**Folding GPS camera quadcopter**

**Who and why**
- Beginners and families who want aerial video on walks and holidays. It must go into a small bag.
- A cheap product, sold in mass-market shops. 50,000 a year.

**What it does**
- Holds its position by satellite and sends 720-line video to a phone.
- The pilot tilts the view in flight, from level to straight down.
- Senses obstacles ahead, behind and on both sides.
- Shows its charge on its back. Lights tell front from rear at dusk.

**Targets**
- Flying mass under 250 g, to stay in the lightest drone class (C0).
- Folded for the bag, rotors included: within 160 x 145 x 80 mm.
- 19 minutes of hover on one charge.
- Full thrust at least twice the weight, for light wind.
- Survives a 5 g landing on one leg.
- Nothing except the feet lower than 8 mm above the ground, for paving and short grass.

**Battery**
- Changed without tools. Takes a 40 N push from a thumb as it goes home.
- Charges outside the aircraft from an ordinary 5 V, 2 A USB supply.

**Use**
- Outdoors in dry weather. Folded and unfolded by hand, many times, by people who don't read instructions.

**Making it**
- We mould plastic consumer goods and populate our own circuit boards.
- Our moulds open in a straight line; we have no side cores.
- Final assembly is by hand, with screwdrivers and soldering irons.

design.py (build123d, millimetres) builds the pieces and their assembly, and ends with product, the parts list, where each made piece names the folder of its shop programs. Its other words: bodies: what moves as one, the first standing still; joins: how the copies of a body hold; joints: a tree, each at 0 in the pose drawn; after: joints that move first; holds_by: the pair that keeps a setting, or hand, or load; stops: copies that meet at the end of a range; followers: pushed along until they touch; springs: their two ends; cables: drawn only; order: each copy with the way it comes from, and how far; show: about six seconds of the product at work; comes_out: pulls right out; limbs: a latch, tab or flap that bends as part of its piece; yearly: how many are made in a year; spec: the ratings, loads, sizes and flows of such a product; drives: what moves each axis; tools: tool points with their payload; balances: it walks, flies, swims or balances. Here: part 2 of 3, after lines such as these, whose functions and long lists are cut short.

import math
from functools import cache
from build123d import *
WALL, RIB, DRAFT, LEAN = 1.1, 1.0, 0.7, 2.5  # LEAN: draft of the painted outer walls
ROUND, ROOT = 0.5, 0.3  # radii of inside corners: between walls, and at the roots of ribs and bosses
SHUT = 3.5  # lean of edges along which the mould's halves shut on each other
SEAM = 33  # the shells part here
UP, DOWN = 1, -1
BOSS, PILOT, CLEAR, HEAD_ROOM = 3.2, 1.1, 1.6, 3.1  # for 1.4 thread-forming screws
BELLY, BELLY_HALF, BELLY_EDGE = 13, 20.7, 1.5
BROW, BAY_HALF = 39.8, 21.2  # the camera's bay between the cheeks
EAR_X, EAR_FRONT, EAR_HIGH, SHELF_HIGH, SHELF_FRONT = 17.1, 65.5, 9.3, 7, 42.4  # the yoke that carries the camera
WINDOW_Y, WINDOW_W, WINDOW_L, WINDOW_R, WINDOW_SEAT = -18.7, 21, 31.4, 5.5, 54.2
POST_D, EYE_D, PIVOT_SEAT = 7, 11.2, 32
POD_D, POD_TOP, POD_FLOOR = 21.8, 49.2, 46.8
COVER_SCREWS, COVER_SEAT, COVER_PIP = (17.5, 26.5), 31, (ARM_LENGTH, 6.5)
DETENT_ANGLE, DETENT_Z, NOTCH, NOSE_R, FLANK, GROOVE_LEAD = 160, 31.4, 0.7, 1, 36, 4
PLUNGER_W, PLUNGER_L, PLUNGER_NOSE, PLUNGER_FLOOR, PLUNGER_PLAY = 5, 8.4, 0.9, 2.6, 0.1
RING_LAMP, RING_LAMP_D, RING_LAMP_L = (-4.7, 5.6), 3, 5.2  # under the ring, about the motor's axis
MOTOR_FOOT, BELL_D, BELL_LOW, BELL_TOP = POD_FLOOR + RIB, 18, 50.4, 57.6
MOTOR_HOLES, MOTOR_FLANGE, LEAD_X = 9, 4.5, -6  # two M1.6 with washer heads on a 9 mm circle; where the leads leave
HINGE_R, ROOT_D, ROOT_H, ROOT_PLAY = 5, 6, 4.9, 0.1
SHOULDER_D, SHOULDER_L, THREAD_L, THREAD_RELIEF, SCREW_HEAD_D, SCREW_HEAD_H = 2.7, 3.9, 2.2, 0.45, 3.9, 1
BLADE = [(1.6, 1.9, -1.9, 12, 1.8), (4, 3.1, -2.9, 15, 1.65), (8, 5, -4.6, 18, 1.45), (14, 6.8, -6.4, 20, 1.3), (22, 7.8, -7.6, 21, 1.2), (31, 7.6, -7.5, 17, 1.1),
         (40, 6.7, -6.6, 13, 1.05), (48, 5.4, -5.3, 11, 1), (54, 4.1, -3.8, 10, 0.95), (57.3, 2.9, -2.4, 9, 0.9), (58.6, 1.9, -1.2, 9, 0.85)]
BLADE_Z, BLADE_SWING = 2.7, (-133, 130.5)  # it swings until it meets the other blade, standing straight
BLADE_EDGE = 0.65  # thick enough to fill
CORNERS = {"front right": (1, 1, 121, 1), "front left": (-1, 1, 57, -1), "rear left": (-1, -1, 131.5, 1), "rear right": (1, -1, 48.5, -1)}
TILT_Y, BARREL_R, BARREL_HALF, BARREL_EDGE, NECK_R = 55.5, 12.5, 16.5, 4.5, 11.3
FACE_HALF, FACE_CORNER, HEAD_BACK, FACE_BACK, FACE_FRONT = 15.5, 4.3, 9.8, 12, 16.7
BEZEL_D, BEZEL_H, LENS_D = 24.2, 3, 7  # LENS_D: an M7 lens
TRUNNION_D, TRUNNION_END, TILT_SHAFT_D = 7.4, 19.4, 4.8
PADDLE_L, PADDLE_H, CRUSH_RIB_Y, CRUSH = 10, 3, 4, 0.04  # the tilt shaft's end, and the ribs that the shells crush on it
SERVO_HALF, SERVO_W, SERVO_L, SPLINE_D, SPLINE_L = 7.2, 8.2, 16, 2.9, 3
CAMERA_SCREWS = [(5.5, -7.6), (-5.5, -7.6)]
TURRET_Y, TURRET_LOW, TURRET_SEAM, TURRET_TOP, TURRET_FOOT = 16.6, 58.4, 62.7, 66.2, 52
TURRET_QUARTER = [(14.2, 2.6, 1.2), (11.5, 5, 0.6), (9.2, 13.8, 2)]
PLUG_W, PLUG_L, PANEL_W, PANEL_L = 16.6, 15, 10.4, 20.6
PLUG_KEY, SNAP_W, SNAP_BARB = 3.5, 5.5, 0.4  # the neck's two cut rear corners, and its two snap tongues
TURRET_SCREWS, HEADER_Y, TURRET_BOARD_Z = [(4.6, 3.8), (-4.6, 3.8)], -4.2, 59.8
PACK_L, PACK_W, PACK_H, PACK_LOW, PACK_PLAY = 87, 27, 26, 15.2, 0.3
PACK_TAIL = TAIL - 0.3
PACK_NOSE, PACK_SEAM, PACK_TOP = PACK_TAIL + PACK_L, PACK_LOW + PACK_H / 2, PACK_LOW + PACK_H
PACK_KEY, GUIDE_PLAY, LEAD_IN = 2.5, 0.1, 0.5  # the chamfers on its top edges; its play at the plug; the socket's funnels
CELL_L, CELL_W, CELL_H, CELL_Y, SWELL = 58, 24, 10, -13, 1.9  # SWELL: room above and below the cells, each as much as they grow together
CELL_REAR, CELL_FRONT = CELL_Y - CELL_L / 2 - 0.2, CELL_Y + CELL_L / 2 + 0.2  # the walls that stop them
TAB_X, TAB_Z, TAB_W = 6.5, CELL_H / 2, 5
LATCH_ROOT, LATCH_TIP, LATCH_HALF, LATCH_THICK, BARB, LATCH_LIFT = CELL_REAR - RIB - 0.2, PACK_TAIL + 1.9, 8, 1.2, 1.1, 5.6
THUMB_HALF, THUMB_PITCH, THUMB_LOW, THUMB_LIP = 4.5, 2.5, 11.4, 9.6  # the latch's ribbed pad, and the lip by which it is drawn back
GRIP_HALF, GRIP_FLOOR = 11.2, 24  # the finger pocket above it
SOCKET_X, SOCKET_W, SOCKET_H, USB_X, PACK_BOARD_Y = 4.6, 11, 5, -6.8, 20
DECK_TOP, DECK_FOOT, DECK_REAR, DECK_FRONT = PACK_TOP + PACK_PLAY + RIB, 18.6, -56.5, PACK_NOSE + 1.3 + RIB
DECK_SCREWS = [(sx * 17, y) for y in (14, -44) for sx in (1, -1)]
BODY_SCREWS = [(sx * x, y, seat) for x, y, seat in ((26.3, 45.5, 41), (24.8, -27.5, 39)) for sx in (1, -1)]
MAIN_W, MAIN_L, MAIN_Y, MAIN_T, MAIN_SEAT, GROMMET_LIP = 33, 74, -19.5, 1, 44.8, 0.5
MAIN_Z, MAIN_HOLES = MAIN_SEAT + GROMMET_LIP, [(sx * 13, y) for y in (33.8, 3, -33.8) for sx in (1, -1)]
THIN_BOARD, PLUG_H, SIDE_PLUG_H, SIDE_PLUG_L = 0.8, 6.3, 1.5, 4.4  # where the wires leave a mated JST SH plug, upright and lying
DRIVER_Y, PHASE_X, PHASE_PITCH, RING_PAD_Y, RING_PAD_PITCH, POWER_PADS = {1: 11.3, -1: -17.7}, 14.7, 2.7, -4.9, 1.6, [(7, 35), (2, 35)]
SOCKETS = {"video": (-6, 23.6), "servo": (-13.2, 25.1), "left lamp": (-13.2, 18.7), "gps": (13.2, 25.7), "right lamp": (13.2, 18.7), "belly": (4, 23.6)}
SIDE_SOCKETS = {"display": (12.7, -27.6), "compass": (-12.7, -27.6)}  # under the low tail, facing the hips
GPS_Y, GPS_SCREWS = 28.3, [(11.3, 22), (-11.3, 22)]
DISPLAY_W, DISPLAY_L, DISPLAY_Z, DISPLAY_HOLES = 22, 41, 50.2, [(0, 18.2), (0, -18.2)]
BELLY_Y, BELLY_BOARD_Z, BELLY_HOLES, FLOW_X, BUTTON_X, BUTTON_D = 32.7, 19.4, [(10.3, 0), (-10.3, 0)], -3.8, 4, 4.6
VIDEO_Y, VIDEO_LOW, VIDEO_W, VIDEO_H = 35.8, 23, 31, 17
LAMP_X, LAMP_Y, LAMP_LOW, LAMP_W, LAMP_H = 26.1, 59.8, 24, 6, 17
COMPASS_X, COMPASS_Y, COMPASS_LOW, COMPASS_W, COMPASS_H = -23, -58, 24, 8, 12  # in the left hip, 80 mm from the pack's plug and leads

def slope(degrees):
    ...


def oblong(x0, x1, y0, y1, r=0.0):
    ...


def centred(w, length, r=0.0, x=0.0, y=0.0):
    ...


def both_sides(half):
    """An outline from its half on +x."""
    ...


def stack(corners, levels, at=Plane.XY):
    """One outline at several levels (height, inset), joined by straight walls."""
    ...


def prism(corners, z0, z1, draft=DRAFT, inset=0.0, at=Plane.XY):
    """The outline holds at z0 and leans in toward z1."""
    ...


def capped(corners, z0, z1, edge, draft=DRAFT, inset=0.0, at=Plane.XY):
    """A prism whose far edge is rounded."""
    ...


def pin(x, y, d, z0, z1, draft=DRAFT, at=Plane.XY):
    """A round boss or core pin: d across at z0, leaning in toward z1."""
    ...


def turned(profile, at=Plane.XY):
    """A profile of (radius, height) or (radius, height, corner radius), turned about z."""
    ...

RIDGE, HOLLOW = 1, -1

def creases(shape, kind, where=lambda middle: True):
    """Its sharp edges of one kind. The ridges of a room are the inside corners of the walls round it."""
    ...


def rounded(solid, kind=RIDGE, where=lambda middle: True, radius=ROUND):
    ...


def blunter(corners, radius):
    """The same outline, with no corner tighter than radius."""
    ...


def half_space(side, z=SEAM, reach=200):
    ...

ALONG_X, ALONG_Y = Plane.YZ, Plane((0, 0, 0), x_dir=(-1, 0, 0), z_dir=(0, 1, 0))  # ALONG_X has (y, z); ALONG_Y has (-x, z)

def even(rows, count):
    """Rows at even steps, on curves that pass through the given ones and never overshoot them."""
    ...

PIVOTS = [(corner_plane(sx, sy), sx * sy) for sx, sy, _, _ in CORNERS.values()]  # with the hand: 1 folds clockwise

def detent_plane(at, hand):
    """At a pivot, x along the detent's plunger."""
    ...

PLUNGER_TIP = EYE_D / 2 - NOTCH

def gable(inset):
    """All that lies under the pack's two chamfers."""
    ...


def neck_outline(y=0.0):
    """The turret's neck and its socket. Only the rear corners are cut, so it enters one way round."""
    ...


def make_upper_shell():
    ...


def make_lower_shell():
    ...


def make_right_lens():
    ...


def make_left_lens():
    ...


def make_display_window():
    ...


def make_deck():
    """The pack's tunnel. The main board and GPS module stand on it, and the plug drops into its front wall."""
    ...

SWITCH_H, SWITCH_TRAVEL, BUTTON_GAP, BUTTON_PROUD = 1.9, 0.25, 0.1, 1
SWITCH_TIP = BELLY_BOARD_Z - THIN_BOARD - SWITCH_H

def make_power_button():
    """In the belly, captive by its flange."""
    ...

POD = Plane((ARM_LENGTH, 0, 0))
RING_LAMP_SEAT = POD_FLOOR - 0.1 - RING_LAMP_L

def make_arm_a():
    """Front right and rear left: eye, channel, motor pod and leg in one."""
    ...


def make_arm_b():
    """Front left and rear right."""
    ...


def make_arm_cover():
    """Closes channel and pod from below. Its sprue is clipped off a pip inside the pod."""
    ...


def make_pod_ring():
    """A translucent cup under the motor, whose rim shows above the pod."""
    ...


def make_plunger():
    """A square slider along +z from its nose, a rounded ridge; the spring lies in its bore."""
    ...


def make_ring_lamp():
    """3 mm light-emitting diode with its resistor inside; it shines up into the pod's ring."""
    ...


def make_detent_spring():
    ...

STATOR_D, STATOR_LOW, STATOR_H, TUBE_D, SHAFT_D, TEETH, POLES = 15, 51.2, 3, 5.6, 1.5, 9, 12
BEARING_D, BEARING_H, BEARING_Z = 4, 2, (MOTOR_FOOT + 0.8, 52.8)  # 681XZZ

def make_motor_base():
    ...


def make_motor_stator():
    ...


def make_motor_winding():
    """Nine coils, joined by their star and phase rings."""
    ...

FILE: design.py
def make_motor_bearing():
    with BuildPart() as bearing:
        add(turned(oblong(SHAFT_D / 2, BEARING_D / 2, 0, BEARING_H)))
        add([turned(oblong(1.1, 1.65, z, z + 0.15)) for z in (0, BEARING_H - 0.15)], mode=Mode.SUBTRACT)
    return bearing.part


def make_motor_bell():
    """With its shaft and clip. Four pairs of windows between crossed spokes; two M1.6 for the blades."""
    r, under, clip = BELL_D / 2, BELL_TOP - THREAD_L, BEARING_Z[0]
    with BuildPart() as bell:
        with BuildSketch(Plane.XZ):
            Polygon((0, MOTOR_FOOT - 0.2), (SHAFT_D / 2, MOTOR_FOOT - 0.2), (SHAFT_D / 2, clip - 0.45), (1.5, clip - 0.45), (1.5, clip - 0.05), (SHAFT_D / 2, clip - 0.05), (SHAFT_D / 2, under - 0.55),
                    (1.1, under - 0.55), (1.1, under), (r - 0.55, under), (r - 0.55, BELL_LOW), (r, BELL_LOW), (r, BELL_TOP - 0.4), (r - 0.4, BELL_TOP), (1.2, BELL_TOP), (1.2, BELL_TOP - 0.3),
                    (SHAFT_D / 2, BELL_TOP - 0.3), (SHAFT_D / 2, BELL_TOP), (0, BELL_TOP), align=None)
        revolve(axis=Axis.Z)
        with BuildSketch(Plane.XY.offset(under)):
            for angle, length in ((36, 3.2), (62, 3.8)):
                for start in (angle, -angle):
                    with PolarLocations(7.2 - length / 2, 2, start):
                        SlotOverall(length, 1.6)
            with Locations((HINGE_R, 0), (-HINGE_R, 0)):
                Circle(0.8)
        extrude(amount=THREAD_L, mode=Mode.SUBTRACT)
        add([pin(x, 0, 1.7, BELL_TOP - THREAD_RELIEF, BELL_TOP, 0) for x in (HINGE_R, -HINGE_R)], mode=Mode.SUBTRACT)
    return bell.part


def make_motor_magnets():
    with BuildPart() as magnets:
        with BuildSketch(Plane.XY.offset(STATOR_LOW - 0.3)):
            Circle(BELL_D / 2 - 0.55)
            Circle(STATOR_D / 2 + 0.2, mode=Mode.SUBTRACT)
            with PolarLocations(STATOR_D / 2 + 0.2, POLES):
                Rectangle(1.1, 0.7, mode=Mode.SUBTRACT)
        extrude(amount=STATOR_H + 0.6)
    return magnets.part


# ---------------------------------------------------------------- Blades, about the hinge on the bell's top
def camber(row, s):
    """The point of a section's middle line at s, from 0 at the trailing to 1 at the leading edge."""
    x, lead, trail, pitch, _ = row
    y = trail + (lead - trail) * s
    return Vector(x, y, BLADE_Z + y * slope(pitch) + 0.045 * (lead - trail) * (4 * s * (1 - s) - 0.5))


def aerofoil(row):
    places = (0, 0.1, 0.3, 0.5, 0.7, 0.88, 1)
    half = [Vector(0, 0, BLADE_EDGE + (row[4] - BLADE_EDGE) * f) / 2 for f in (0, 0.4, 0.82, 1, 1, 0.72, 0)]
    top, bottom = ([camber(row, s) + h * way for s, h in zip(places, half)] for way in (1, -1))
    return Wire([Edge.make_spline(top, parameters=places), Edge.make_line(top[-1], bottom[-1]), Edge.make_spline(bottom, parameters=places), Edge.make_line(bottom[0], top[0])])


@cache
def make_blade_ccw():
    with BuildPart() as blade:
        add(Solid.make_loft([aerofoil(row) for row in even(BLADE, 20)]))
        add(turned([(0, ROOT_PLAY), (ROOT_D / 2 - 0.04, ROOT_PLAY), (ROOT_D / 2, BLADE_Z), (ROOT_D / 2 - 0.04, ROOT_H, 0.3), (0, ROOT_H)]))
        add([pin(0, 0, SHOULDER_D + 0.15, 0, ROOT_H, 0), pin(0, 0, SCREW_HEAD_D + 0.3, SHOULDER_L - ROOT_PLAY, ROOT_H + 1, -1)], mode=Mode.SUBTRACT)
    return blade.part


def make_blade_cw():
    with BuildPart() as blade:
        add(make_blade_ccw().mirror(Plane.XZ))
    return blade.part


RECESS_L, RECESS_W, RECESS_DEEP = 2.2, 0.6, 0.7
CROSS = [(c * u - s * v, s * u + c * v) for c, s in ((1, 0), (0, 1), (-1, 0), (0, -1)) for u, v in ((RECESS_L / 2, -RECESS_W / 2), (RECESS_L / 2, RECESS_W / 2), (RECESS_W / 2, RECESS_W / 2))]


def blade_screw_profile(shank):
    """The shoulder seats on the bell at z = 0 and leaves the blade 0.2 of play."""
    top = SHOULDER_L + SCREW_HEAD_H
    return [(0, -THREAD_L), (shank / 2, -THREAD_L), (shank / 2, 0), (SHOULDER_D / 2, 0), (SHOULDER_D / 2, SHOULDER_L), (SCREW_HEAD_D / 2, SHOULDER_L), (SCREW_HEAD_D / 2, top - 0.3), (SCREW_HEAD_D / 2 - 0.4, top), (0, top)]


def make_blade_screw():
    with BuildPart() as screw:
        with BuildSketch(Plane.XZ):
            Polygon(*blade_screw_profile(1.6), align=None)
        revolve(axis=Axis.Z)
        with BuildSketch(Plane.XY.offset(SHOULDER_L + SCREW_HEAD_H)):
            Polygon(*CROSS, align=None)
        extrude(amount=-RECESS_DEEP, mode=Mode.SUBTRACT)
    return screw.part


# ---------------------------------------------------------------- Camera, about the tilt axis, looking along +y
FACE = both_sides([(FACE_HALF - FACE_CORNER, -FACE_HALF, 1.5), (FACE_HALF, FACE_CORNER - FACE_HALF, 1.5), (FACE_HALF, FACE_HALF - FACE_CORNER, 1.5), (FACE_HALF - FACE_CORNER, FACE_HALF, 1.5)])
FACE_INSIDE = blunter(FACE, 3.6)  # the cap's room and the spigot in it
AROUND_X = Plane((0, 0, 0), x_dir=(0, 1, 0), z_dir=(1, 0, 0))


def barrel(inset):
    """The drum and the neck ahead of it."""
    drum = turned([(0, -BARREL_HALF - 0.2 + inset), (BARREL_R - inset, -BARREL_HALF + 0.3 + inset, BARREL_EDGE - inset),
                   (BARREL_R - inset, BARREL_HALF - 0.3 - inset, BARREL_EDGE - inset), (0, BARREL_HALF + 0.2 - inset)], AROUND_X)
    return drum.fuse(pin(0, 0, 2 * (NECK_R - inset), 1 + inset, FACE_BACK - 1 + 3 * inset, 0, ALONG_Y))


def camera_half(side, ribs):
    """Drum, neck, the face's back plate and half of each trunnion. Crossed ribs shut the servo in."""
    far = side * FACE_HALF
    ribs = ribs + [prism(oblong(-0.45, 0.45, -BARREL_R, HEAD_BACK), 0, far, -0.6), prism(oblong(-BARREL_HALF, BARREL_HALF, 4.5, 5.4), 0, far, -0.6)]
    pockets = [prism(oblong(-SERVO_HALF - 0.05, SERVO_HALF + 0.05, -SERVO_W / 2 - 0.05, FACE_BACK + 1), side * (SERVO_W / 2 + 0.02), -side, -0.6),
               prism(oblong(-12.5, -SERVO_HALF - 1.2, 4, 6), side * 2, -side, -1)]
    with BuildPart() as room:
        add(barrel(RIB))
        add([*ribs, half_space(-side, 0)], mode=Mode.SUBTRACT)
        add([rounded(part, RIDGE, lambda p: side * p.Z > 0.1 and p.Y < FACE_BACK, ROUND) for part in room.solids()], mode=Mode.REPLACE)
        add(pockets[0] & barrel(RIB + 0.1))
    with BuildPart() as half:
        add(barrel(0))
        plate = stack(FACE, [(HEAD_BACK - 0.3, 2.6), (FACE_BACK - 0.5, 0.01), (FACE_BACK + 0.3, 0.01)], ALONG_Y)
        spigot = stack(FACE_INSIDE, [(FACE_BACK - 0.8, WALL + 0.1), (FACE_BACK + 1.2, WALL + 0.1)], ALONG_Y)
        add(plate & prism(oblong(0.03 - FACE_HALF, FACE_HALF - 0.03, HEAD_BACK, FACE_BACK), -side, far + side, 0.6))
        add(spigot & prism(oblong(WALL + 0.12 - FACE_HALF, FACE_HALF - WALL - 0.12, HEAD_BACK + 1, FACE_BACK + 0.9), -side, far + side, 0.6))
        for sx in (1, -1):
            add(turned([(0, sx * (BARREL_HALF - 1)), (4.8, sx * (BARREL_HALF - 1)), (4.8, sx * (EAR_X - 0.25)), (TRUNNION_D / 2, sx * (EAR_X - 0.15), ROUND), (TRUNNION_D / 2, sx * (TRUNNION_END - 0.3)),
                        (TRUNNION_D / 2 - 0.3, sx * TRUNNION_END), (0, sx * (TRUNNION_END + 0.1))], AROUND_X))
        add([room.part, pockets[1], pin(0, 0, TILT_SHAFT_D + 0.4, -22, 22, 0, AROUND_X), half_space(-side, 0)], mode=Mode.SUBTRACT)
    return half.part


def make_camera_top():
    with BuildPart() as top:
        add(camera_half(UP, [pin(x, y, BOSS, 0, BARREL_R, -1) for x, y in CAMERA_SCREWS]))
        add([pin(x, y, PILOT, -1, 6.5, 0) for x, y in CAMERA_SCREWS], mode=Mode.SUBTRACT)
    return top.part


def camera_wells():
    return [pin(x, y, HEAD_ROOM, -RIB, -BARREL_R - 1, -0.6) for x, y in CAMERA_SCREWS]


def make_camera_bottom():
    with BuildPart() as bottom:
        add(camera_half(DOWN, [pin(x, y, HEAD_ROOM + 2 * RIB, 0, -BARREL_R, -0.6) for x, y in CAMERA_SCREWS]))
        add(camera_wells() + [pin(x, y, CLEAR, -2, 1, 0) for x, y in CAMERA_SCREWS], mode=Mode.SUBTRACT)
    return bottom.part


def face_skin(inset):
    levels = [(FACE_BACK - inset, inset - 0.02 * inset), (FACE_FRONT - 2.4 - 0.4 * inset, inset + 0.06), (FACE_FRONT - inset, 2.3 + 0.4 * inset)]
    return rounded(stack(FACE_INSIDE, levels, ALONG_Y), RIDGE, lambda p: p.Y > FACE_BACK, 2 * ROUND) if inset else stack(FACE, levels, ALONG_Y)


def make_camera_face():
    """The square cap with its chamfers, a sunk triangle in each upper corner, and ribs along its chin."""
    chin = [(FACE_FRONT - 2.6, 0.2 - FACE_HALF), (FACE_FRONT - 2, 0.1 - FACE_HALF), (FACE_FRONT - 0.9, 1.1 - FACE_HALF), (FACE_FRONT - 0.9, 1.7 - FACE_HALF)]
    with BuildPart() as face:
        add(face_skin(0))
        add([prism(chin, x - 0.45, x + 0.45, 0, at=ALONG_X) for x in range(-10, 11, 2)])
        add([face_skin(WALL), pin(0, 0, LENS_D + 0.2, FACE_BACK, FACE_FRONT + 1, 0, ALONG_Y)], mode=Mode.SUBTRACT)
        add([prism([(s * 11.7, 11.5), (s * 6.4, 11.5), (s * 11.7, 6.2)], FACE_FRONT - 0.2, FACE_FRONT + 1, -5, at=ALONG_Y) for s in (1, -1)], mode=Mode.SUBTRACT)
    return face.part


def make_bezel():
    """Its back lies on z = 0: rim with four lugs, dished ring with four marks, and lens hood."""
    r, bore = BEZEL_D / 2, LENS_D / 2 + 0.1
    with BuildPart() as bezel:
        with BuildSketch(Plane.XZ):
            Polygon((bore, 0), (r, 0), (r - 0.1, BEZEL_H - 0.3), (r - 0.4, BEZEL_H), (r - 1, BEZEL_H), (r - 1.4, 1.5), (7.5, 1.2), (7.1, 2.3), (6.4, 2.3), (bore, 1.6), align=None)
        revolve(axis=Axis.Z)
        with PolarLocations(9.2, 4):
            add(prism(centred(0.7, 2.2), 1, 1.7, 5))
        with PolarLocations(r - 1.3, 4):
            add(prism(centred(1.2, 2.6), 1, BEZEL_H - 0.5, 5))
    return bezel.part


def make_camera_module():
    """Sensor board, holder and M7 lens."""
    seat = FACE_FRONT - WALL
    with BuildPart() as module:
        add([prism(centred(13, 13, 1), seat - 3.3, seat - 2.5, 0, at=ALONG_Y), prism(centred(9, 9, 0.5), seat - 2.5, seat, 0, at=ALONG_Y)])
        add(turned([(0, seat), (LENS_D / 2, seat), (LENS_D / 2, FACE_FRONT + 1.6), (2.6, FACE_FRONT + 1.6), (2.2, FACE_FRONT + 1.1), (1.2, FACE_FRONT + 1.45), (0, FACE_FRONT + 1.55)], ALONG_Y))
    return module.part


def spline_end(low, high, less=0.0):
    """The servo's output, with two flats."""
    return pin(0, 0, SPLINE_D - less, low, high, 0, AROUND_X) & prism(centred(4, SPLINE_D - 0.7 - less), low, high, 0, at=AROUND_X)


def make_servo_case():
    """Turns with the camera."""
    with BuildPart() as case:
        add(prism(oblong(-SERVO_W / 2, SERVO_L - SERVO_W / 2, -SERVO_W / 2, SERVO_W / 2, 0.8), -SERVO_HALF, SERVO_HALF, 0, at=AROUND_X))
        add([pin(0, 0, 4.06, SERVO_HALF - 2, SERVO_HALF, 0, AROUND_X)], mode=Mode.SUBTRACT)
    return case.part


def make_servo_output():
    with BuildPart() as output:
        add([pin(0, 0, 4, SERVO_HALF - 1.95, SERVO_HALF + 0.3, 0, AROUND_X), spline_end(SERVO_HALF, SERVO_HALF + 0.3 + SPLINE_L)])
    return output.part


TILT_SHAFT_FROM, TILT_SHAFT_STEP, TILT_SHAFT_END = SERVO_HALF + 0.3, BAY_HALF - 0.3, BAY_HALF + 1.4


def make_tilt_shaft():
    """Holds the servo's output still: flats carry the torque, and the shells clamp its paddle in the right cheek's key wall, which also keeps it on."""
    with BuildPart() as shaft:
        add(pin(0, 0, TILT_SHAFT_D + 0.1, TILT_SHAFT_STEP, TILT_SHAFT_FROM, 0.55, AROUND_X))
        add(prism(centred(PADDLE_L, PADDLE_H, 0.3), TILT_SHAFT_STEP, TILT_SHAFT_END, 0, at=AROUND_X))
        add([spline_end(SERVO_HALF, TILT_SHAFT_FROM + SPLINE_L + 0.2, 0.06), pin(0, 0, 1.7, TILT_SHAFT_FROM, TILT_SHAFT_END + 1, 0.55, AROUND_X)], mode=Mode.SUBTRACT)
    return shaft.part


# ---------------------------------------------------------------- Turret, on its own axis
TURRET = both_sides([(x, -y, r) for x, y, r in TURRET_QUARTER[::-1]] + TURRET_QUARTER)
TURRET_CROWN = both_sides([(8.1, -12.5, 1.2), (10.2, -4.5, 2), (10.2, 4.5, 2), (8.1, 12.5, 1.2)])
EMITTERS = [(0, TURRET_QUARTER[0][0]), (90, TURRET_QUARTER[2][1]), (180, TURRET_QUARTER[0][0]), (270, TURRET_QUARTER[2][1])]  # direction, distance to the wall
EMITTER_TIPS = [far + (0.6 if angle % 180 else -0.1) for angle, far in EMITTERS]  # front and rear stand proud
RECEIVER_LEGS = (-1.9, 0, 1.9)
EMITTER_D, EMITTER_L, EMITTER_LEG, DOME_D, DOME_L, DOME_TOP, LEG_PITCH, HEADER_PITCH = 3, 5.2, 1.6, 5, 8.6, 72, 2.54, 2


def turret_skin(side, inset):
    end = TURRET_TOP if side > 0 else TURRET_LOW
    levels = [(TURRET_SEAM - side * inset, inset - 0.04 * inset), (end - side * (1.1 + 0.4 * inset), inset + 0.14), (end - side * inset, 1.1 + 0.45 * inset)]
    return rounded(stack(blunter(TURRET, 2.3), levels), RIDGE, lambda p: side * (p.Z - TURRET_SEAM) > 0) if inset else stack(TURRET, levels)


def turret_eyes():
    """A countersunk opening for each emitter, on the seam."""
    r = EMITTER_D / 2 + 0.1
    return [turned([(0, far - 1.6), (r, far - 1.6), (r, far - 0.6), (r + 1, far), (r + 1, far + 0.5), (0, far + 0.5)], Plane((0, 0, TURRET_SEAM), z_dir=Vector(1, 0).rotate(Axis.Z, a))) for a, far in EMITTERS]


def make_turret_top():
    with BuildPart() as top:
        add(turret_skin(UP, 0))
        add([prism(TURRET_CROWN, TURRET_TOP - 0.5, TURRET_TOP + 0.4, 3), prism(centred(PANEL_W, PANEL_L, 0.8), TURRET_TOP, TURRET_TOP + 0.9, 20, -0.3)])
        add([turret_skin(UP, RIB), *turret_eyes()], mode=Mode.SUBTRACT)
        add([pin(x, y, BOSS, TURRET_BOARD_Z + THIN_BOARD, TURRET_TOP - 0.5, -0.6) for x, y in TURRET_SCREWS])
        add([pin(0, 0, DOME_D + 0.15, TURRET_TOP - 2, DOME_TOP, 0)] + [pin(x, y, PILOT, TURRET_LOW, TURRET_TOP - RIB, 0) for x, y in TURRET_SCREWS], mode=Mode.SUBTRACT)
    return top.part


def snap_flanks():
    """Tongues and windows narrow together toward the barbs, so that the mould shuts along their edges."""
    return prism(centred(2 * PLUG_W, SNAP_W), TURRET_LOW + 2, TURRET_FOOT - 4, SHUT, -slope(SHUT) * 4)


def snap_tongue(sx):
    """Its barb bears on the lower edge of the back's socket at 45 degrees, and the two let go at 5 to 10 N."""
    edge, z, face = PLUG_W / 2, TURRET_FOOT - RIB, PLUG_W / 2 - 0.15
    profile = [(face - 0.1, TURRET_LOW + 0.5), (face, z + 0.15), (edge + SNAP_BARB, z - SNAP_BARB), (edge + SNAP_BARB, z - 0.7), (face, z - 1.7), (face - RIB - 0.02, z - 1.7),
               (face - WALL - 0.04, TURRET_LOW, ROUND), (face - 2 * WALL, TURRET_LOW), (face - 2 * WALL, TURRET_LOW + 0.5)]
    return prism([(sx * x, *rest) for x, *rest in profile], -SNAP_W, SNAP_W, 0, at=ALONG_Y) & snap_flanks()


def snap_windows():
    """Through the floor above each barb, for the mould."""
    face = PLUG_W / 2 - 0.15
    profile = [(face - 0.12, TURRET_LOW + RIB + 0.5), (face - 0.1, TURRET_LOW + 0.5), (face, TURRET_FOOT - RIB + 0.15), (PLUG_W / 2 + SNAP_BARB, TURRET_FOOT - RIB - SNAP_BARB),
               (face + 0.8, TURRET_FOOT - RIB - SNAP_BARB), (face + 1.4, TURRET_LOW + RIB + 0.5)]
    return [prism([(sx * x, h) for x, h in profile], -SNAP_W, SNAP_W, 0, at=ALONG_Y) & snap_flanks() for sx in (1, -1)]


def make_turret_base():
    """Its keyed neck stands on the ledge of the back's socket, with 0.15 a side, and snaps in."""
    plug = neck_outline()
    grown = slope(0.55) * (TURRET_LOW + 0.5 - TURRET_FOOT)
    with BuildPart() as base:
        add(stack(plug, [(TURRET_FOOT, 0.4), (TURRET_FOOT + 0.4, 0.15), (TURRET_LOW + 0.5, 0.15 - grown)]))
        add(prism(blunter(plug, 2), TURRET_FOOT - 1, TURRET_LOW + 1, 0.6, RIB + 0.15), mode=Mode.SUBTRACT)
        add(turret_skin(DOWN, 0))
        fillet(creases(base.part, HOLLOW, lambda p: abs(p.Z - TURRET_LOW) < 0.01), ROUND)
        add(prism(centred(PLUG_W + 2, SNAP_W + 2), TURRET_LOW, TURRET_FOOT - 1, -0.6), mode=Mode.SUBTRACT)
        add([snap_tongue(1), snap_tongue(-1)])
        add([turret_skin(DOWN, RIB), *turret_eyes(), *snap_windows()], mode=Mode.SUBTRACT)
        add([pin(x, y, BOSS + 0.4, TURRET_LOW + 0.5, TURRET_BOARD_Z, 2) for x, y in TURRET_SCREWS])
        add([pin(x, y, CLEAR, TURRET_LOW - 0.5, TURRET_SEAM, 0) for x, y in TURRET_SCREWS]
            + [prism(centred(4 * HEADER_PITCH + 0.4, 2.4, 0.2, y=HEADER_Y), TURRET_LOW - 0.5, TURRET_SEAM, 0)], mode=Mode.SUBTRACT)
    return base.part


def lamp_body(d, length):
    """Flange on z = 0, dome toward +z."""
    return turned([(0, 0), (d / 2 + 0.4, 0), (d / 2 + 0.4, 1), (d / 2, 1), (d / 2, length, d / 2 - 0.1), (0, length)])


def make_emitter():
    """3 mm infrared diode; its leads are bent toward -y, down to the board."""
    drop = TURRET_SEAM - TURRET_BOARD_Z - THIN_BOARD
    with BuildPart() as emitter:
        add(lamp_body(EMITTER_D, EMITTER_L))
        for x in (LEG_PITCH / 2, -LEG_PITCH / 2):
            add([prism(centred(0.5, 0.5, x=x), -EMITTER_LEG - 0.25, 0.1, 0), prism(oblong(x - 0.25, x + 0.25, -drop, 0), -EMITTER_LEG - 0.25, 0.25 - EMITTER_LEG, 0)])
    return emitter.part


def make_receiver():
    """The dome on the turret: a 38 kHz infrared receiver on three leads. A cone in its tip turns light from all round down onto its diode."""
    flange = DOME_TOP - DOME_L
    with BuildPart() as receiver:
        add(turned([(0, flange), (DOME_D / 2 + 0.4, flange), (DOME_D / 2 + 0.4, flange + 1), (DOME_D / 2, flange + 1), (DOME_D / 2, DOME_TOP, 1.2), (1.2, DOME_TOP), (0, DOME_TOP - 1.2)]))
        add([prism(centred(0.5, 0.5, x=x), TURRET_BOARD_Z + THIN_BOARD, flange + 0.1, 0) for x in RECEIVER_LEGS])
    return receiver.part


HEADER_PINS = [(k - 1.5) * HEADER_PITCH for k in range(4)]
MAIN_TOP = MAIN_Z + MAIN_T


def make_turret_header():
    """Four pins at 2 mm pitch."""
    with BuildPart() as header:
        add(prism(centred(4 * HEADER_PITCH, 2), TURRET_BOARD_Z - 2, TURRET_BOARD_Z, 0))
        add([prism(centred(0.5, 0.5, x=x), MAIN_TOP + 2.5, TURRET_BOARD_Z - 1, 0) for x in HEADER_PINS])
    return header.part


def make_turret_socket():
    with BuildPart() as socket:
        add(prism(centred(4 * HEADER_PITCH + 0.4, 2.4), MAIN_TOP, MAIN_TOP + 5.6, 0))
        add([prism(centred(0.48, 0.48, x=x), MAIN_TOP + 1, MAIN_TOP + 6, 0) for x in HEADER_PINS], mode=Mode.SUBTRACT)
    return socket.part


# ---------------------------------------------------------------- Pack
CELL_LOW, GRIP_LOW = PACK_LOW + WALL + SWELL, GRIP_FLOOR - RIB
PACK_PEGS = [(11.2, PACK_TAIL + 9), (-11.2, PACK_TAIL + 9)]
USB_W, USB_H, BLADE_PINS = 7.5, 2.6, (-3.75, -1.25, 1.25, 3.75)  # micro USB; four blades at 2.5 mm pitch


def pack_skin(side, inset):
    case = oblong(-PACK_W / 2, PACK_W / 2, PACK_TAIL, PACK_NOSE, max(1.6, inset + ROUND + 0.3))
    skin_ = capped(case, PACK_SEAM - side * inset, PACK_SEAM + side * (PACK_H / 2 - inset), max(1.4 - inset, ROUND + 0.05), 0.6, inset - slope(0.6) * inset)
    return skin_ & gable(inset) if side > 0 else skin_


def pack_notches(side):
    """For the two sockets; in the lower half also for the finger pocket's floor."""
    notches = [prism(centred(w + 0.2, 2.6, x=x, y=PACK_NOSE - 0.4), PACK_SEAM + side * (h / 2 + 0.1), PACK_SEAM - side, -1) for x, w, h in ((SOCKET_X, SOCKET_W, SOCKET_H), (USB_X, USB_W, USB_H))]
    if side < 0:
        notches.append(prism(centred(2 * (GRIP_HALF + RIB + 0.1), 4, y=PACK_TAIL), GRIP_LOW, PACK_SEAM + 1, -0.6))
    return notches


def pack_half(side):
    """A tray with slots for the board. A wall with two windows for the tabs stops the cells' whole ends, and keeps them off the board."""
    floor, across, ahead = PACK_SEAM + side * PACK_H / 2, PACK_W / 2, PACK_BOARD_Y + THIN_BOARD + 0.2
    wall = prism(oblong(-across, across, CELL_FRONT, CELL_FRONT + WALL), PACK_SEAM + side * 0.1, floor, -0.55)
    walls, ribs = [wall.cut(*(prism(centred(TAB_W + 1, 4, x=x, y=CELL_FRONT), PACK_SEAM + side * (TAB_Z + 0.6), PACK_SEAM - side, -1) for x in (TAB_X, -TAB_X)))], []
    for sx in (1, -1):
        for y0, y1 in ((PACK_BOARD_Y - 0.2 - RIB, PACK_BOARD_Y - 0.2), (ahead, ahead + RIB)):
            ribs.append(prism(oblong(sx * 11.2, sx * across, y0, y1), PACK_SEAM + side * 3.2, floor, -0.55))
    if side < 0:
        walls.append(prism(oblong(-across, across, CELL_REAR - WALL, CELL_REAR), GRIP_LOW, floor, -0.55))
        ribs += [pin(x, y, 3.4, GRIP_LOW, floor, -0.55) for x, y in PACK_PEGS]
    else:
        walls.append(prism(oblong(-across - 1, across + 1, PACK_TAIL - 1, CELL_REAR), PACK_SEAM - 2, floor, -0.55, 0.05))
    room = rounded(pack_skin(side, WALL).cut(*walls).solid(), RIDGE, lambda p: side * (p.Z - PACK_SEAM) > 0)
    with BuildPart() as half:
        add(pack_skin(side, 0))
        add([room.cut(*ribs), *pack_notches(side)], mode=Mode.SUBTRACT)
    return half.part


def finger_pocket():
    """Behind the cells, open to the tail."""
    pocket = prism(oblong(-GRIP_HALF, GRIP_HALF, PACK_TAIL - 4, CELL_REAR - RIB - 0.1, 1.5), GRIP_FLOOR, PACK_TOP + 1, -0.55)
    return [rounded(pocket, RIDGE, lambda p: p.Z < GRIP_FLOOR + 0.1),
            prism(oblong(-PACK_W, PACK_W, PACK_TAIL - 3, CELL_REAR - RIB - 2), PACK_TOP - PACK_KEY - 0.5, PACK_TOP + 1, -0.6)]


def make_pack_top():
    """A finger on the pocket's ribbed floor and a thumb on the latch pinch the pack's tail and draw it out. A post under the floor stops the latch."""
    stop = PACK_LOW + WALL + (LATCH_ROOT - LATCH_TIP) * slope(LATCH_LIFT)
    with BuildPart() as top:
        add(pack_half(UP))
        add(prism(oblong(-GRIP_HALF - RIB - 0.05, GRIP_HALF + RIB + 0.05, PACK_TAIL + 0.05, CELL_REAR - 0.05, 1), PACK_SEAM, GRIP_LOW, 0.55))
        add(finger_pocket(), mode=Mode.SUBTRACT)
        add([prism(centred(2 * GRIP_HALF - 3, 1.2, y=PACK_TAIL + 1 + k * THUMB_PITCH), GRIP_FLOOR - 0.2, GRIP_FLOOR + (0.6 if k else 1.4), 5) for k in range(5)])
        add([pin(x, y, 1.45, GRIP_LOW + 0.5, GRIP_LOW - 2, 1) for x, y in PACK_PEGS] + [pin(0, LATCH_TIP + 1.2, 2.2, GRIP_LOW + 0.5, stop, 1)])
        fillet(creases(top.part, HOLLOW, lambda p: abs(p.Z - GRIP_FLOOR) < 0.01), ROUND / 2)
    return top.part


def latch_slot():
    """Round three sides of the tongue."""
    outer = prism(oblong(-LATCH_HALF - 1, LATCH_HALF + 1, LATCH_TIP - 0.6, LATCH_ROOT), PACK_LOW - 1, PACK_LOW + WALL + ROUND + 0.3, 0)
    return outer - prism(oblong(-LATCH_HALF, LATCH_HALF, LATCH_TIP, LATCH_ROOT + 1), PACK_LOW - 2, PACK_LOW + 3, 0)


def make_pack_bottom():
    """A tongue of the floor behind the cells is the latch: 6 N on its pad lift the two barbs over the belly's catch."""
    low = PACK_LOW - 0.15 - BARB
    barb = [(LATCH_TIP, PACK_LOW + 0.5), (LATCH_TIP, low), (LATCH_TIP + 0.6, low), (LATCH_TIP + 3.4, PACK_LOW), (LATCH_TIP + 3.4, PACK_LOW + 0.5)]
    taper = [(LATCH_TIP + 5, 0.5), (LATCH_TIP + 5, WALL - 0.02), (LATCH_ROOT, LATCH_THICK), (LATCH_ROOT + 0.6, LATCH_THICK), (LATCH_ROOT + 0.6, 0.5)]
    with BuildPart() as bottom:
        add(pack_half(DOWN))
        add([latch_slot(), *(pin(x, y, 1.6, GRIP_LOW + 1, GRIP_LOW - 2.8, 0.55) for x, y in PACK_PEGS)], mode=Mode.SUBTRACT)
        add([prism(barb, sx * (THUMB_HALF + 1), sx * LATCH_HALF, 0, at=ALONG_X) for sx in (1, -1)])
        add(prism([(y, PACK_LOW + z) for y, z in taper], -LATCH_HALF, LATCH_HALF, 0, at=ALONG_X))
        add([prism(centred(2 * THUMB_HALF, 1.3, y=LATCH_TIP + 0.7 + k * THUMB_PITCH), PACK_LOW + 0.5, THUMB_LOW if k else THUMB_LIP, 1) for k in range(3)])
        add(prism(oblong(-0.6, 0.6, LATCH_TIP + 0.7, LATCH_TIP + 0.7 + 2 * THUMB_PITCH), PACK_LOW + 0.5, THUMB_LOW + 0.6, 1))
    return bottom.part


def make_cell():
    with BuildPart() as cell:
        with BuildSketch(Plane.XZ):
            RectangleRounded(CELL_W, CELL_H, 1.5)
        extrude(amount=CELL_L / 2, both=True)
    return cell.part


PAD_W, PAD_L, PAD_H = 19, 54, 2.5  # soft foam above and below the cells, squeezed to SWELL


def make_cell_pad():
    with BuildPart() as pad:
        with BuildSketch():
            RectangleRounded(PAD_W, PAD_L, 1)
        extrude(amount=PAD_H)
    return pad.part


def across_pack(corners, y0, y1):
    """A plain body along y, drawn in x and z about the pack's seam."""
    return Pos(0, 0, PACK_SEAM) * prism([(-c[0], *c[1:]) for c in corners], y0, y1, 0, at=ALONG_Y)


def make_pack_socket():
    with BuildPart() as socket:
        add(across_pack(centred(SOCKET_W, SOCKET_H, x=SOCKET_X), PACK_BOARD_Y + THIN_BOARD, PACK_NOSE - 0.1))
        add([across_pack(centred(0.66, 3.2, x=SOCKET_X + x), PACK_NOSE - 5.3, PACK_NOSE) for x in BLADE_PINS], mode=Mode.SUBTRACT)
        add([stack(centred(0.66, 3.2, x=-SOCKET_X - x, y=PACK_SEAM), [(PACK_NOSE - 1.1, 0), (PACK_NOSE - 0.1, -LEAD_IN)], ALONG_Y) for x in BLADE_PINS], mode=Mode.SUBTRACT)
    return socket.part

def make_charging_socket():
    with BuildPart() as socket:
        add(across_pack(centred(USB_W, USB_H, 0.7, x=USB_X), PACK_BOARD_Y + THIN_BOARD, PACK_NOSE - 0.3))
        add(across_pack(centred(6.9, 1.85, 0.5, x=USB_X), PACK_NOSE - 4, PACK_NOSE) - across_pack(centred(5, 0.6, x=USB_X, y=0.3), PACK_NOSE - 4, PACK_NOSE - 1), mode=Mode.SUBTRACT)
    return socket.part


def make_power_plug():
    """Its groove sits on the deck's front wall, and its pointed blades enter the pack."""
    with BuildPart() as plug:
        add(across_pack(centred(SOCKET_W, SOCKET_H, x=SOCKET_X), PACK_NOSE + 0.35, DECK_FRONT + 0.2))
        add([across_pack(centred(SOCKET_W + 2.4, SOCKET_H + 1.4, 0.5, x=SOCKET_X), *span) for span in ((PACK_NOSE + 0.35, DECK_FRONT - RIB - 0.1), (DECK_FRONT + 0.2, DECK_FRONT + 3.4))])
        add([stack(centred(0.6, 3, x=-SOCKET_X - x, y=PACK_SEAM), [(PACK_NOSE - 4.8, 0.2), (PACK_NOSE - 4.2, 0), (PACK_NOSE + 1, 0)], ALONG_Y) for x in BLADE_PINS])
    return plug.part


# ---------------------------------------------------------------- Boards (bare, underside on z = 0) and modules
GROMMET_D, SLEEVE_D, SLEEVE_FLANGE = 2.7, 1.9, 0.2
PACK_BOARD_W, PACK_BOARD_H, BELLY_BOARD_W, BELLY_BOARD_L, TURRET_BOARD_W, TURRET_BOARD_L = 24.2, 21.6, 26, 8.6, 17, 20


def board(w, length, thickness, holes=(), d=CLEAR):
    with BuildPart() as plate:
        with BuildSketch():
            RectangleRounded(w, length, 1)
            if holes:
                with Locations(*holes):
                    Circle(d / 2, mode=Mode.SUBTRACT)
        extrude(amount=thickness)
    return plate.part


def make_main_board():
    return board(MAIN_W, MAIN_L, MAIN_T, MAIN_HOLES, GROMMET_D)


def make_display_board():
    return board(DISPLAY_W, DISPLAY_L, THIN_BOARD, DISPLAY_HOLES)


def make_belly_board():
    return board(BELLY_BOARD_W, BELLY_BOARD_L, THIN_BOARD, BELLY_HOLES)


def make_turret_board():
    return board(TURRET_BOARD_W, TURRET_BOARD_L, THIN_BOARD, TURRET_SCREWS)


def make_lamp_board():
    return board(LAMP_W, LAMP_H, THIN_BOARD)


def make_compass_board():
    return board(COMPASS_W, COMPASS_H, THIN_BOARD)


def make_pack_board():
    return board(PACK_BOARD_W, PACK_BOARD_H, THIN_BOARD)


def make_grommet():
    """The main board's soft mount."""
    with BuildPart() as grommet:
        add(turned(oblong(SLEEVE_D / 2, 2, 0, MAIN_T + 2 * GROMMET_LIP)))
        add(turned(oblong(GROMMET_D / 2, 3, GROMMET_LIP, GROMMET_LIP + MAIN_T)), mode=Mode.SUBTRACT)
    return grommet.part


def make_grommet_sleeve():
    """The screw clamps it on the deck's boss, and its flange keeps the grommet."""
    top = MAIN_T + 2 * GROMMET_LIP
    with BuildPart() as sleeve:
        add(turned([(0.75, 0), (SLEEVE_D / 2, 0), (SLEEVE_D / 2, top), (1.8, top), (1.8, top + SLEEVE_FLANGE), (0.75, top + SLEEVE_FLANGE)]))
    return sleeve.part


FOAM_W, FOAM_H, BAROMETER = 6, 3, (-12.5, -4.5)


def make_barometer_foam():
    with BuildPart() as foam:
        with BuildSketch():
            RectangleRounded(FOAM_W, FOAM_W, 1)
        extrude(amount=FOAM_H)
    return foam.part


def make_gps_module():
    """Board, 15 mm ceramic patch with its feed pin, and the receiver's shield below."""
    top = MAIN_SEAT + THIN_BOARD
    with BuildPart() as module:
        add([prism(centred(27, 18, 1, y=GPS_Y), MAIN_SEAT, top, 0), prism(centred(15, 15, 1.5, y=GPS_Y - 0.8), top, top + 4, 0), prism(centred(8.5, 11, 0.4, x=-3.8, y=GPS_Y), MAIN_SEAT - 1.7, MAIN_SEAT, 0)])
        add([prism(centred(11.5, 11.5, 0.5, y=GPS_Y - 0.8), top + 4, top + 4.1, 0), pin(0, GPS_Y - 2.3, 2, top + 4, top + 4.5, 20)])
        add([pin(x, y, CLEAR, MAIN_SEAT - 1, top + 1, 0) for x, y in GPS_SCREWS], mode=Mode.SUBTRACT)
    return module.part


def make_video_module():
    """Upright in its slots, with its shield toward the tail."""
    middle = VIDEO_LOW + VIDEO_H / 2
    with BuildPart() as module:
        add([prism(centred(VIDEO_W, VIDEO_H, 0.5, y=middle), VIDEO_Y, VIDEO_Y + THIN_BOARD, 0, at=ALONG_Y), prism(centred(17, 13, 0.5, x=-3, y=middle), VIDEO_Y - 1.9, VIDEO_Y, 0, at=ALONG_Y),
             prism(centred(3, 8, x=10.5, y=middle + 1), VIDEO_Y - 2.9, VIDEO_Y, 0, at=ALONG_Y)])
    return module.part


DIGITS_W, DIGITS_L, DIGITS_H = 17, 27, 2.6


def make_digits():
    """Two seven-segment digits and a lamp for the radio link, sunk in a reflector block."""
    with BuildPart() as digits:
        with BuildSketch():
            RectangleRounded(DIGITS_W, DIGITS_L, 3)
        extrude(amount=DIGITS_H)
        with BuildSketch(Plane.XY.offset(DIGITS_H)):
            with Locations((-2.6, -5), (2.6, -5)):
                with GridLocations(0, 3.7, 1, 3):
                    Rectangle(2.2, 0.7)
                with GridLocations(3.2, 3.7, 2, 2):
                    Rectangle(0.7, 2.7)
            with Locations((0, 8.5)):
                RectangleRounded(9.5, 5.5, 1.5)
        extrude(amount=-0.3, mode=Mode.SUBTRACT)
    return digits.part


def make_flow_sensor():
    """Looks down through the belly."""
    under = BELLY_BOARD_Z - THIN_BOARD
    with BuildPart() as sensor:
        add([prism(centred(6, 6, 0.3), under - 2.3, under, 0), pin(0, 0, 4.4, BELLY + 0.7, under - 2.3, 0)])
        add(pin(0, 0, 3.2, BELLY + 0.6, BELLY + 1.3, 45), mode=Mode.SUBTRACT)
    return sensor.part


def make_switch_body():
    with BuildPart() as body:
        add(prism(centred(2.8, 4.2, 0.2), SWITCH_TIP + 0.5, SWITCH_TIP + SWITCH_H, 0))
        add(pin(0, 0, 1.66, SWITCH_TIP, SWITCH_TIP + 1 + SWITCH_TRAVEL, 0), mode=Mode.SUBTRACT)
    return body.part


def make_switch_key():
    with BuildPart() as key:
        add(pin(0, 0, 1.6, SWITCH_TIP, SWITCH_TIP + 1, 0))
    return key.part


def make_screw(d, length, tapping=True, flange=0.0):
    """Pan head with a cross recess, and a washer of that diameter in one with it; the head bears on z = 0."""
    head, high = (1.9 * d, 0.83 * d) if tapping else (2 * d, 0.81 * d)
    tip = [(0.15, -length), (d / 2, 0.8 * d - length)] if tapping else [(0.38 * d, -length), (d / 2, 0.12 * d - length)]
    with BuildPart() as screw:
        with BuildSketch(Plane.XZ):
            Polygon((0, -length), *tip, (d / 2, 0), (head / 2, 0), (head / 2, 0.55 * high), (0.34 * head, high), (0, high), align=None)
            if flange:
                Rectangle(flange / 2, 0.25 * d, align=Align.MIN)
        revolve(axis=Axis.Z)
        with BuildSketch(Plane.XY.offset(high)):
            Rectangle(d, 0.25 * d)
            Rectangle(0.25 * d, d)
        extrude(amount=-0.55 * high, mode=Mode.SUBTRACT)
    return screw.part


# ---------------------------------------------------------------- Places
FLIP = Rot(180, 0, 0)
ARMS = [at.location for at, _ in PIVOTS]
MOTORS = [arm * POD.location for arm in ARMS]
BELLS = [Pos(motor.position) * Rot(0, 0, angle) for motor, (_, _, angle, _) in zip(MOTORS, CORNERS.values())]
HINGES = [[bell * Rot(0, 0, a) * Pos(HINGE_R, 0, BELL_TOP) for a in (0, 180)] for bell in BELLS]
DETENTS = [detent_plane(at, hand).location * Pos(PLUNGER_TIP, 0, DETENT_Z) * Rot(0, 90, 0) for at, hand in PIVOTS]
RING_LAMPS = [motor * Pos(RING_LAMP[0], hand * RING_LAMP[1], RING_LAMP_SEAT) for motor, (_, hand) in zip(MOTORS, PIVOTS)]
CAMERA, ON_BACK, MAIN = Pos(0, TILT_Y, SEAM), Pos(0, TURRET_Y), Pos(0, MAIN_Y, MAIN_Z)
FORWARD = Rot(-90, 0, 0)  # turns +z toward the nose

if __name__ == "__main__":
    arm_a, arm_b, cover, ring, plunger, spring = make_arm_a(), make_arm_b(), make_arm_cover(), make_pod_ring(), make_plunger(), make_detent_spring()
    base, stator, winding, bearing, bell, magnets = make_motor_base(), make_motor_stator(), make_motor_winding(), make_motor_bearing(), make_motor_bell(), make_motor_magnets()
    blade_ccw, blade_cw, blade_screw = make_blade_ccw(), make_blade_cw(), make_blade_screw()
    emitter, cell, grommet, sleeve, lamp_board = make_emitter(), make_cell(), make_grommet(), make_grommet_sleeve(), make_lamp_board()
    cell_pad, ring_lamp = make_cell_pad(), make_ring_lamp()
    shell_screw, motor_screw = make_screw(1.7, 6), make_screw(1.6, 4, tapping=False, flange=MOTOR_FLANGE)
    screw_4, screw_5, screw_6 = (make_screw(1.4, length) for length in (4, 5, 6))
    assembly = Compound(children=[
        Location() * make_lower_shell(),  # Lower shell-1
        Location() * make_upper_shell(),  # Upper shell-1
        Location() * make_right_lens(),  # Right lens-1
        Location() * make_left_lens(),  # Left lens-1
        Location() * make_display_window(),  # Display window-1
        *[arm * Pos(0, 0, PIVOT_SEAT) * FLIP * shell_screw for arm in ARMS],  # Pivot screw
        *[Pos(x, y, seat - WALL) * FLIP * shell_screw for x, y, seat in BODY_SCREWS],  # Shell screw
        Location() * make_deck(),  # Deck-1
        *[Pos(x, y, DECK_FOOT + RIB) * screw_4 for x, y in DECK_SCREWS],  # Deck screw
        Location() * make_power_plug(),  # Power plug-1
        MAIN * make_main_board(),  # Main board-1
        *[MAIN * Pos(x, y, -GROMMET_LIP) * grommet for x, y in MAIN_HOLES],  # Grommet
        *[MAIN * Pos(x, y, -GROMMET_LIP) * sleeve for x, y in MAIN_HOLES],  # Grommet sleeve
        *[MAIN * Pos(x, y, MAIN_T + GROMMET_LIP + SLEEVE_FLANGE) * screw_5 for x, y in MAIN_HOLES],  # Board screw
        MAIN * Pos(*BAROMETER, MAIN_T) * make_barometer_foam(),  # Barometer foam-1
        ON_BACK * Pos(0, HEADER_Y) * make_turret_socket(),  # Turret socket-1
        Location() * make_gps_module(),  # GPS module-1
        *[Pos(x, y, MAIN_SEAT + THIN_BOARD) * screw_4 for x, y in GPS_SCREWS],  # GPS screw
        Location() * make_video_module(),  # Video module-1
        Pos(0, BELLY_Y, BELLY_BOARD_Z) * FLIP * make_belly_board(),  # Belly board-1
        *[Pos(x, BELLY_Y + y, BELLY_BOARD_Z) * screw_4 for x, y in BELLY_HOLES],  # Belly screw
        Pos(FLOW_X, BELLY_Y) * make_flow_sensor(),  # Flow sensor-1
        Pos(BUTTON_X, BELLY_Y) * make_switch_body(),  # Power switch-1
        Pos(BUTTON_X, BELLY_Y) * make_switch_key(),  # Power switch key-1
        Pos(BUTTON_X, BELLY_Y) * make_power_button(),  # Power button-1
        Pos(0, WINDOW_Y, DISPLAY_Z) * make_display_board(),  # Display board-1
        Pos(0, WINDOW_Y, DISPLAY_Z + THIN_BOARD) * make_digits(),  # Digits-1
        *[Pos(x, WINDOW_Y + y, DISPLAY_Z) * FLIP * screw_4 for x, y in DISPLAY_HOLES],  # Display screw
        *[Pos(sx * LAMP_X, LAMP_Y, LAMP_LOW + LAMP_H / 2) * FORWARD * lamp_board for sx in (1, -1)],  # Lamp board
        Pos(COMPASS_X, COMPASS_Y, COMPASS_LOW + COMPASS_H / 2) * FORWARD * make_compass_board(),  # Compass board-1
        *[arm * arm_a for arm in ARMS[0::2]],  # Arm A
        *[arm * arm_b for arm in ARMS[1::2]],  # Arm B
        *[arm * cover for arm in ARMS],  # Arm cover
        *[arm * Pos(x, 0, COVER_SEAT) * FLIP * screw_5 for arm in ARMS for x in COVER_SCREWS],  # Cover screw
        *[place * plunger for place in DETENTS],  # Plunger
        *[place * Pos(0, 0, PLUNGER_FLOOR) * spring for place in DETENTS],  # Detent spring
        *[motor * ring for motor in MOTORS],  # Pod ring
        *[place * ring_lamp for place in RING_LAMPS[:2]],  # Front ring lamp
        *[place * ring_lamp for place in RING_LAMPS[2:]],  # Rear ring lamp
        *[motor * base for motor in MOTORS],  # Motor base
        *[motor * stator for motor in MOTORS],  # Motor stator
        *[motor * winding for motor in MOTORS],  # Motor winding
        *[motor * Pos(0, 0, z) * bearing for motor in MOTORS for z in BEARING_Z],  # Motor bearing
        *[place * bell for place in BELLS],  # Motor bell
        *[place * magnets for place in BELLS],  # Motor magnets
        *[motor * Pos(0, s * MOTOR_HOLES / 2, POD_FLOOR - WALL) * FLIP * motor_screw for motor in MOTORS for s in (1, -1)],  # Motor screw
        *[hinge * blade_ccw for pair in HINGES[0::2] for hinge in pair],  # Blade A
        *[hinge * blade_cw for pair in HINGES[1::2] for hinge in pair],  # Blade B
        *[hinge * blade_screw for pair in HINGES for hinge in pair],  # Blade screw
        CAMERA * make_camera_bottom(),  # Camera bottom-1
        CAMERA * make_camera_top(),  # Camera top-1
        *[CAMERA * Pos(x, y, -RIB) * FLIP * screw_5 for x, y in CAMERA_SCREWS],  # Camera screw
        CAMERA * make_camera_face(),  # Camera face-1
        CAMERA * Pos(0, FACE_FRONT) * FORWARD * make_bezel(),  # Bezel-1
        CAMERA * make_camera_module(),  # Camera module-1
        CAMERA * make_servo_case(),  # Tilt servo-1
        CAMERA * make_servo_output(),  # Tilt servo output-1
        CAMERA * make_tilt_shaft(),  # Tilt shaft-1
        ON_BACK * make_turret_base(),  # Turret base-1
        ON_BACK * make_turret_top(),  # Turret top-1
        ON_BACK * Pos(0, 0, TURRET_BOARD_Z) * make_turret_board(),  # Turret board-1
        ON_BACK * Pos(0, HEADER_Y) * make_turret_header(),  # Turret header-1
        ON_BACK * make_receiver(),  # Receiver-1
        *[ON_BACK * Rot(0, 0, a - 90) * Pos(0, tip - EMITTER_L, TURRET_SEAM) * FORWARD * Rot(0, 0, 180) * emitter for (a, _), tip in zip(EMITTERS, EMITTER_TIPS)],  # Emitter
        *[ON_BACK * Pos(x, y, TURRET_LOW) * FLIP * screw_6 for x, y in TURRET_SCREWS],  # Turret screw
        Location() * make_pack_bottom(),  # Pack bottom-1
        Location() * make_pack_top(),  # Pack top-1
        *[Pos(0, CELL_Y, CELL_LOW + (k + 0.5) * CELL_H) * cell for k in (0, 1)],  # Cell
        *[Pos(0, CELL_Y, z) * cell_pad for z in (CELL_LOW - PAD_H, CELL_LOW + 2 * CELL_H)],  # Cell pad
        Pos(0, PACK_BOARD_Y, PACK_SEAM) * FORWARD * make_pack_board(),  # Pack board-1
        Location() * make_pack_socket(),  # Pack socket-1
        Location() * make_charging_socket(),  # Charging socket-1
    ])


# ---------------------------------------------------------------- The product
def copies(name, *numbers):
    return [f"{name}-{n}" for n in numbers]


def xyz(point):
    return [round(v, 3) for v in point]


def put(names, way=None, travel=30):
    return {"put": names, "from": xyz(way), "travel": travel} if way else {"put": names}


def made(name, material, finish, **more):
    return {name: {"folder": name.lower().replace(" ", "_"), "material": material, "finish": finish, **more}}


def bought(name, what, material, finish, grams, **more):
    return {name: {"bought": what, "material": material, "finish": finish, "grams": grams, **more}}


def tapped(places, z0, z1):
    return [{"male": False, "d": 1.6, "pitch": 0.35, "from": [x, y, z0], "to": [x, y, z1]} for x, y in places]


def cable(d, colour, points, first=None, last=None):
    """points: (body, place). The cable runs smoothly from each to the next; first and last are its directions at the ends."""
    spots = [Vector(p) for _, p in points]
    legs = [(b - a).normalized() for a, b in zip(spots, spots[1:])]
    ways = [Vector(first or legs[0]), *(a + b for a, b in zip(legs, legs[1:])), Vector(last or legs[-1])]
    return {"d": d, "finish": f"{colour} plastic", "through": [[body, xyz(p), xyz(way.normalized())] for (body, _), p, way in zip(points, spots, ways)]}


def lead(cores, points, first=None, last=None, d=0.4):
    """Thin cores in a round bundle: plus, minus, then the signals."""
    radius, across, frames = (d + 0.04) / 2 / math.sin(math.pi / cores), Vector(1, 1, 1), []
    for body, spot, way in cable(d, "white", points, first, last)["through"]:
        across = (across - Vector(way) * across.dot(Vector(way))).normalized()
        frames.append((body, Plane(spot, x_dir=across, z_dir=way)))
    return [{"d": d, "finish": f"{colour} plastic", "through": [[body, xyz(at.origin + at.x_dir.rotate(Axis((0, 0, 0), at.z_dir), 360 * k / cores) * radius), xyz(at.z_dir)] for body, at in frames]}
            for k, colour in enumerate(("red", "black", "white", "yellow", "green", "blue", "orange")[:cores])]


def on(body, *points):
    return [(body, p) for p in points]


def quarter(centre, start, end):
    """Points on a quarter circle from centre + start to centre + end."""
    return [Vector(centre) + Vector(start) * math.cos(k * math.pi / 6) + Vector(end) * math.sin(k * math.pi / 6) for k in range(4)]


def to_socket(name, way=(0, 1, 0)):
    """A lead comes under the roof from that way, and bends down to the contacts in its upright plug."""
    (x, y), radius = SOCKETS[name], 1.75
    centre = Vector(x, MAIN_Y + y, MAIN_TOP + PLUG_H) + Vector(way) * radius
    return [centre + Vector(way) * 1.6 + (0, 0, radius), *quarter(centre, (0, 0, radius), Vector(way) * -radius), Vector(x, MAIN_Y + y, MAIN_TOP + PLUG_H / 2)]


def side_plug(name):
    x, y = SIDE_SOCKETS[name]
    return Vector(x + math.copysign(SIDE_PLUG_L, x), MAIN_Y + y, MAIN_TOP + SIDE_PLUG_H)


def phase_pad(corner, k):
    """On the main board, the pad of a driver's output A, B or C (k = 0, 1, 2). The left drivers are the right ones turned round."""
    sx, sy = CORNERS[corner][:2]
    return sx * PHASE_X, DRIVER_Y[sy] + sx * (k - 1) * PHASE_PITCH


def ring_pad(corner, k):
    """Beside them, the ring lamp's plus or minus (k = 0, 1)."""
    sx, sy = CORNERS[corner][:2]
    return sx * (PHASE_X + (0.3 - k) * RING_PAD_PITCH), DRIVER_Y[sy] + RING_PAD_Y


def arm_wire(corner, at, hand, d, colour, start, pad, level, rise):
    """From the pod along the arm, out of its notch, in a free bow round the eye, through the stub, and over the board's edge into its hole, where a bead of adhesive holds it.
    Nothing clamps it on the way: the 16 mm that a fold frees slide into the loop that hangs in the cheek or hip. The five lie above each other, this one at level."""
    sx, sy = CORNERS[corner][:2]
    local = lambda *points: [at.from_local_coords((u, hand * v, w + level)) for u, v, w in points]
    arm = start + local((COVER_SCREWS[1] + 2, -2.5, 32.3), (COVER_SCREWS[0] + 2, -2.5, 32.3), (15.2, -2.5, 32.2), (12, -2.2, 31.3), (9.2, -2.5, 31.1), (7.5, -4.1, 31.1))
    y, radius = MAIN_Y + pad[1], (rise - abs(pad[0])) / 2
    if sy > 0:
        body = [(22.5, 34, 28.6 + level), (19, 25, 25.5 + level), (18.4, 16, 28 + 1.2 * level), (18.3, y + 9, 31 + 2 * level), (rise - 0.7, y + 2, 37.5 + level)]
    else:
        body = [(25, y / 2 - 19, 28.5 + level), (rise + 1, y, 31 + 2 * level), (rise, y, 39)]
    centre = (sx * (rise - radius), y, MAIN_TOP)
    arch_ = [(sx * rise, y, MAIN_TOP - 1.6), *quarter(centre, (sx * radius, 0, 0), (0, 0, radius))[:-1], *quarter(centre, (0, 0, radius), (-sx * radius, 0, 0))]
    wire = cable(d, colour, on(f"{corner} arm", *arm) + on("frame", *local((-20, -3.6, 31.1)), *[(sx * u, v, w) for u, v, w in body], *arch_), DOWNWARD, DOWNWARD)
    wire["through"][len(arm) - 1][2] = xyz(at.x_dir.rotate(Axis.Z, hand * -125))
    return wire
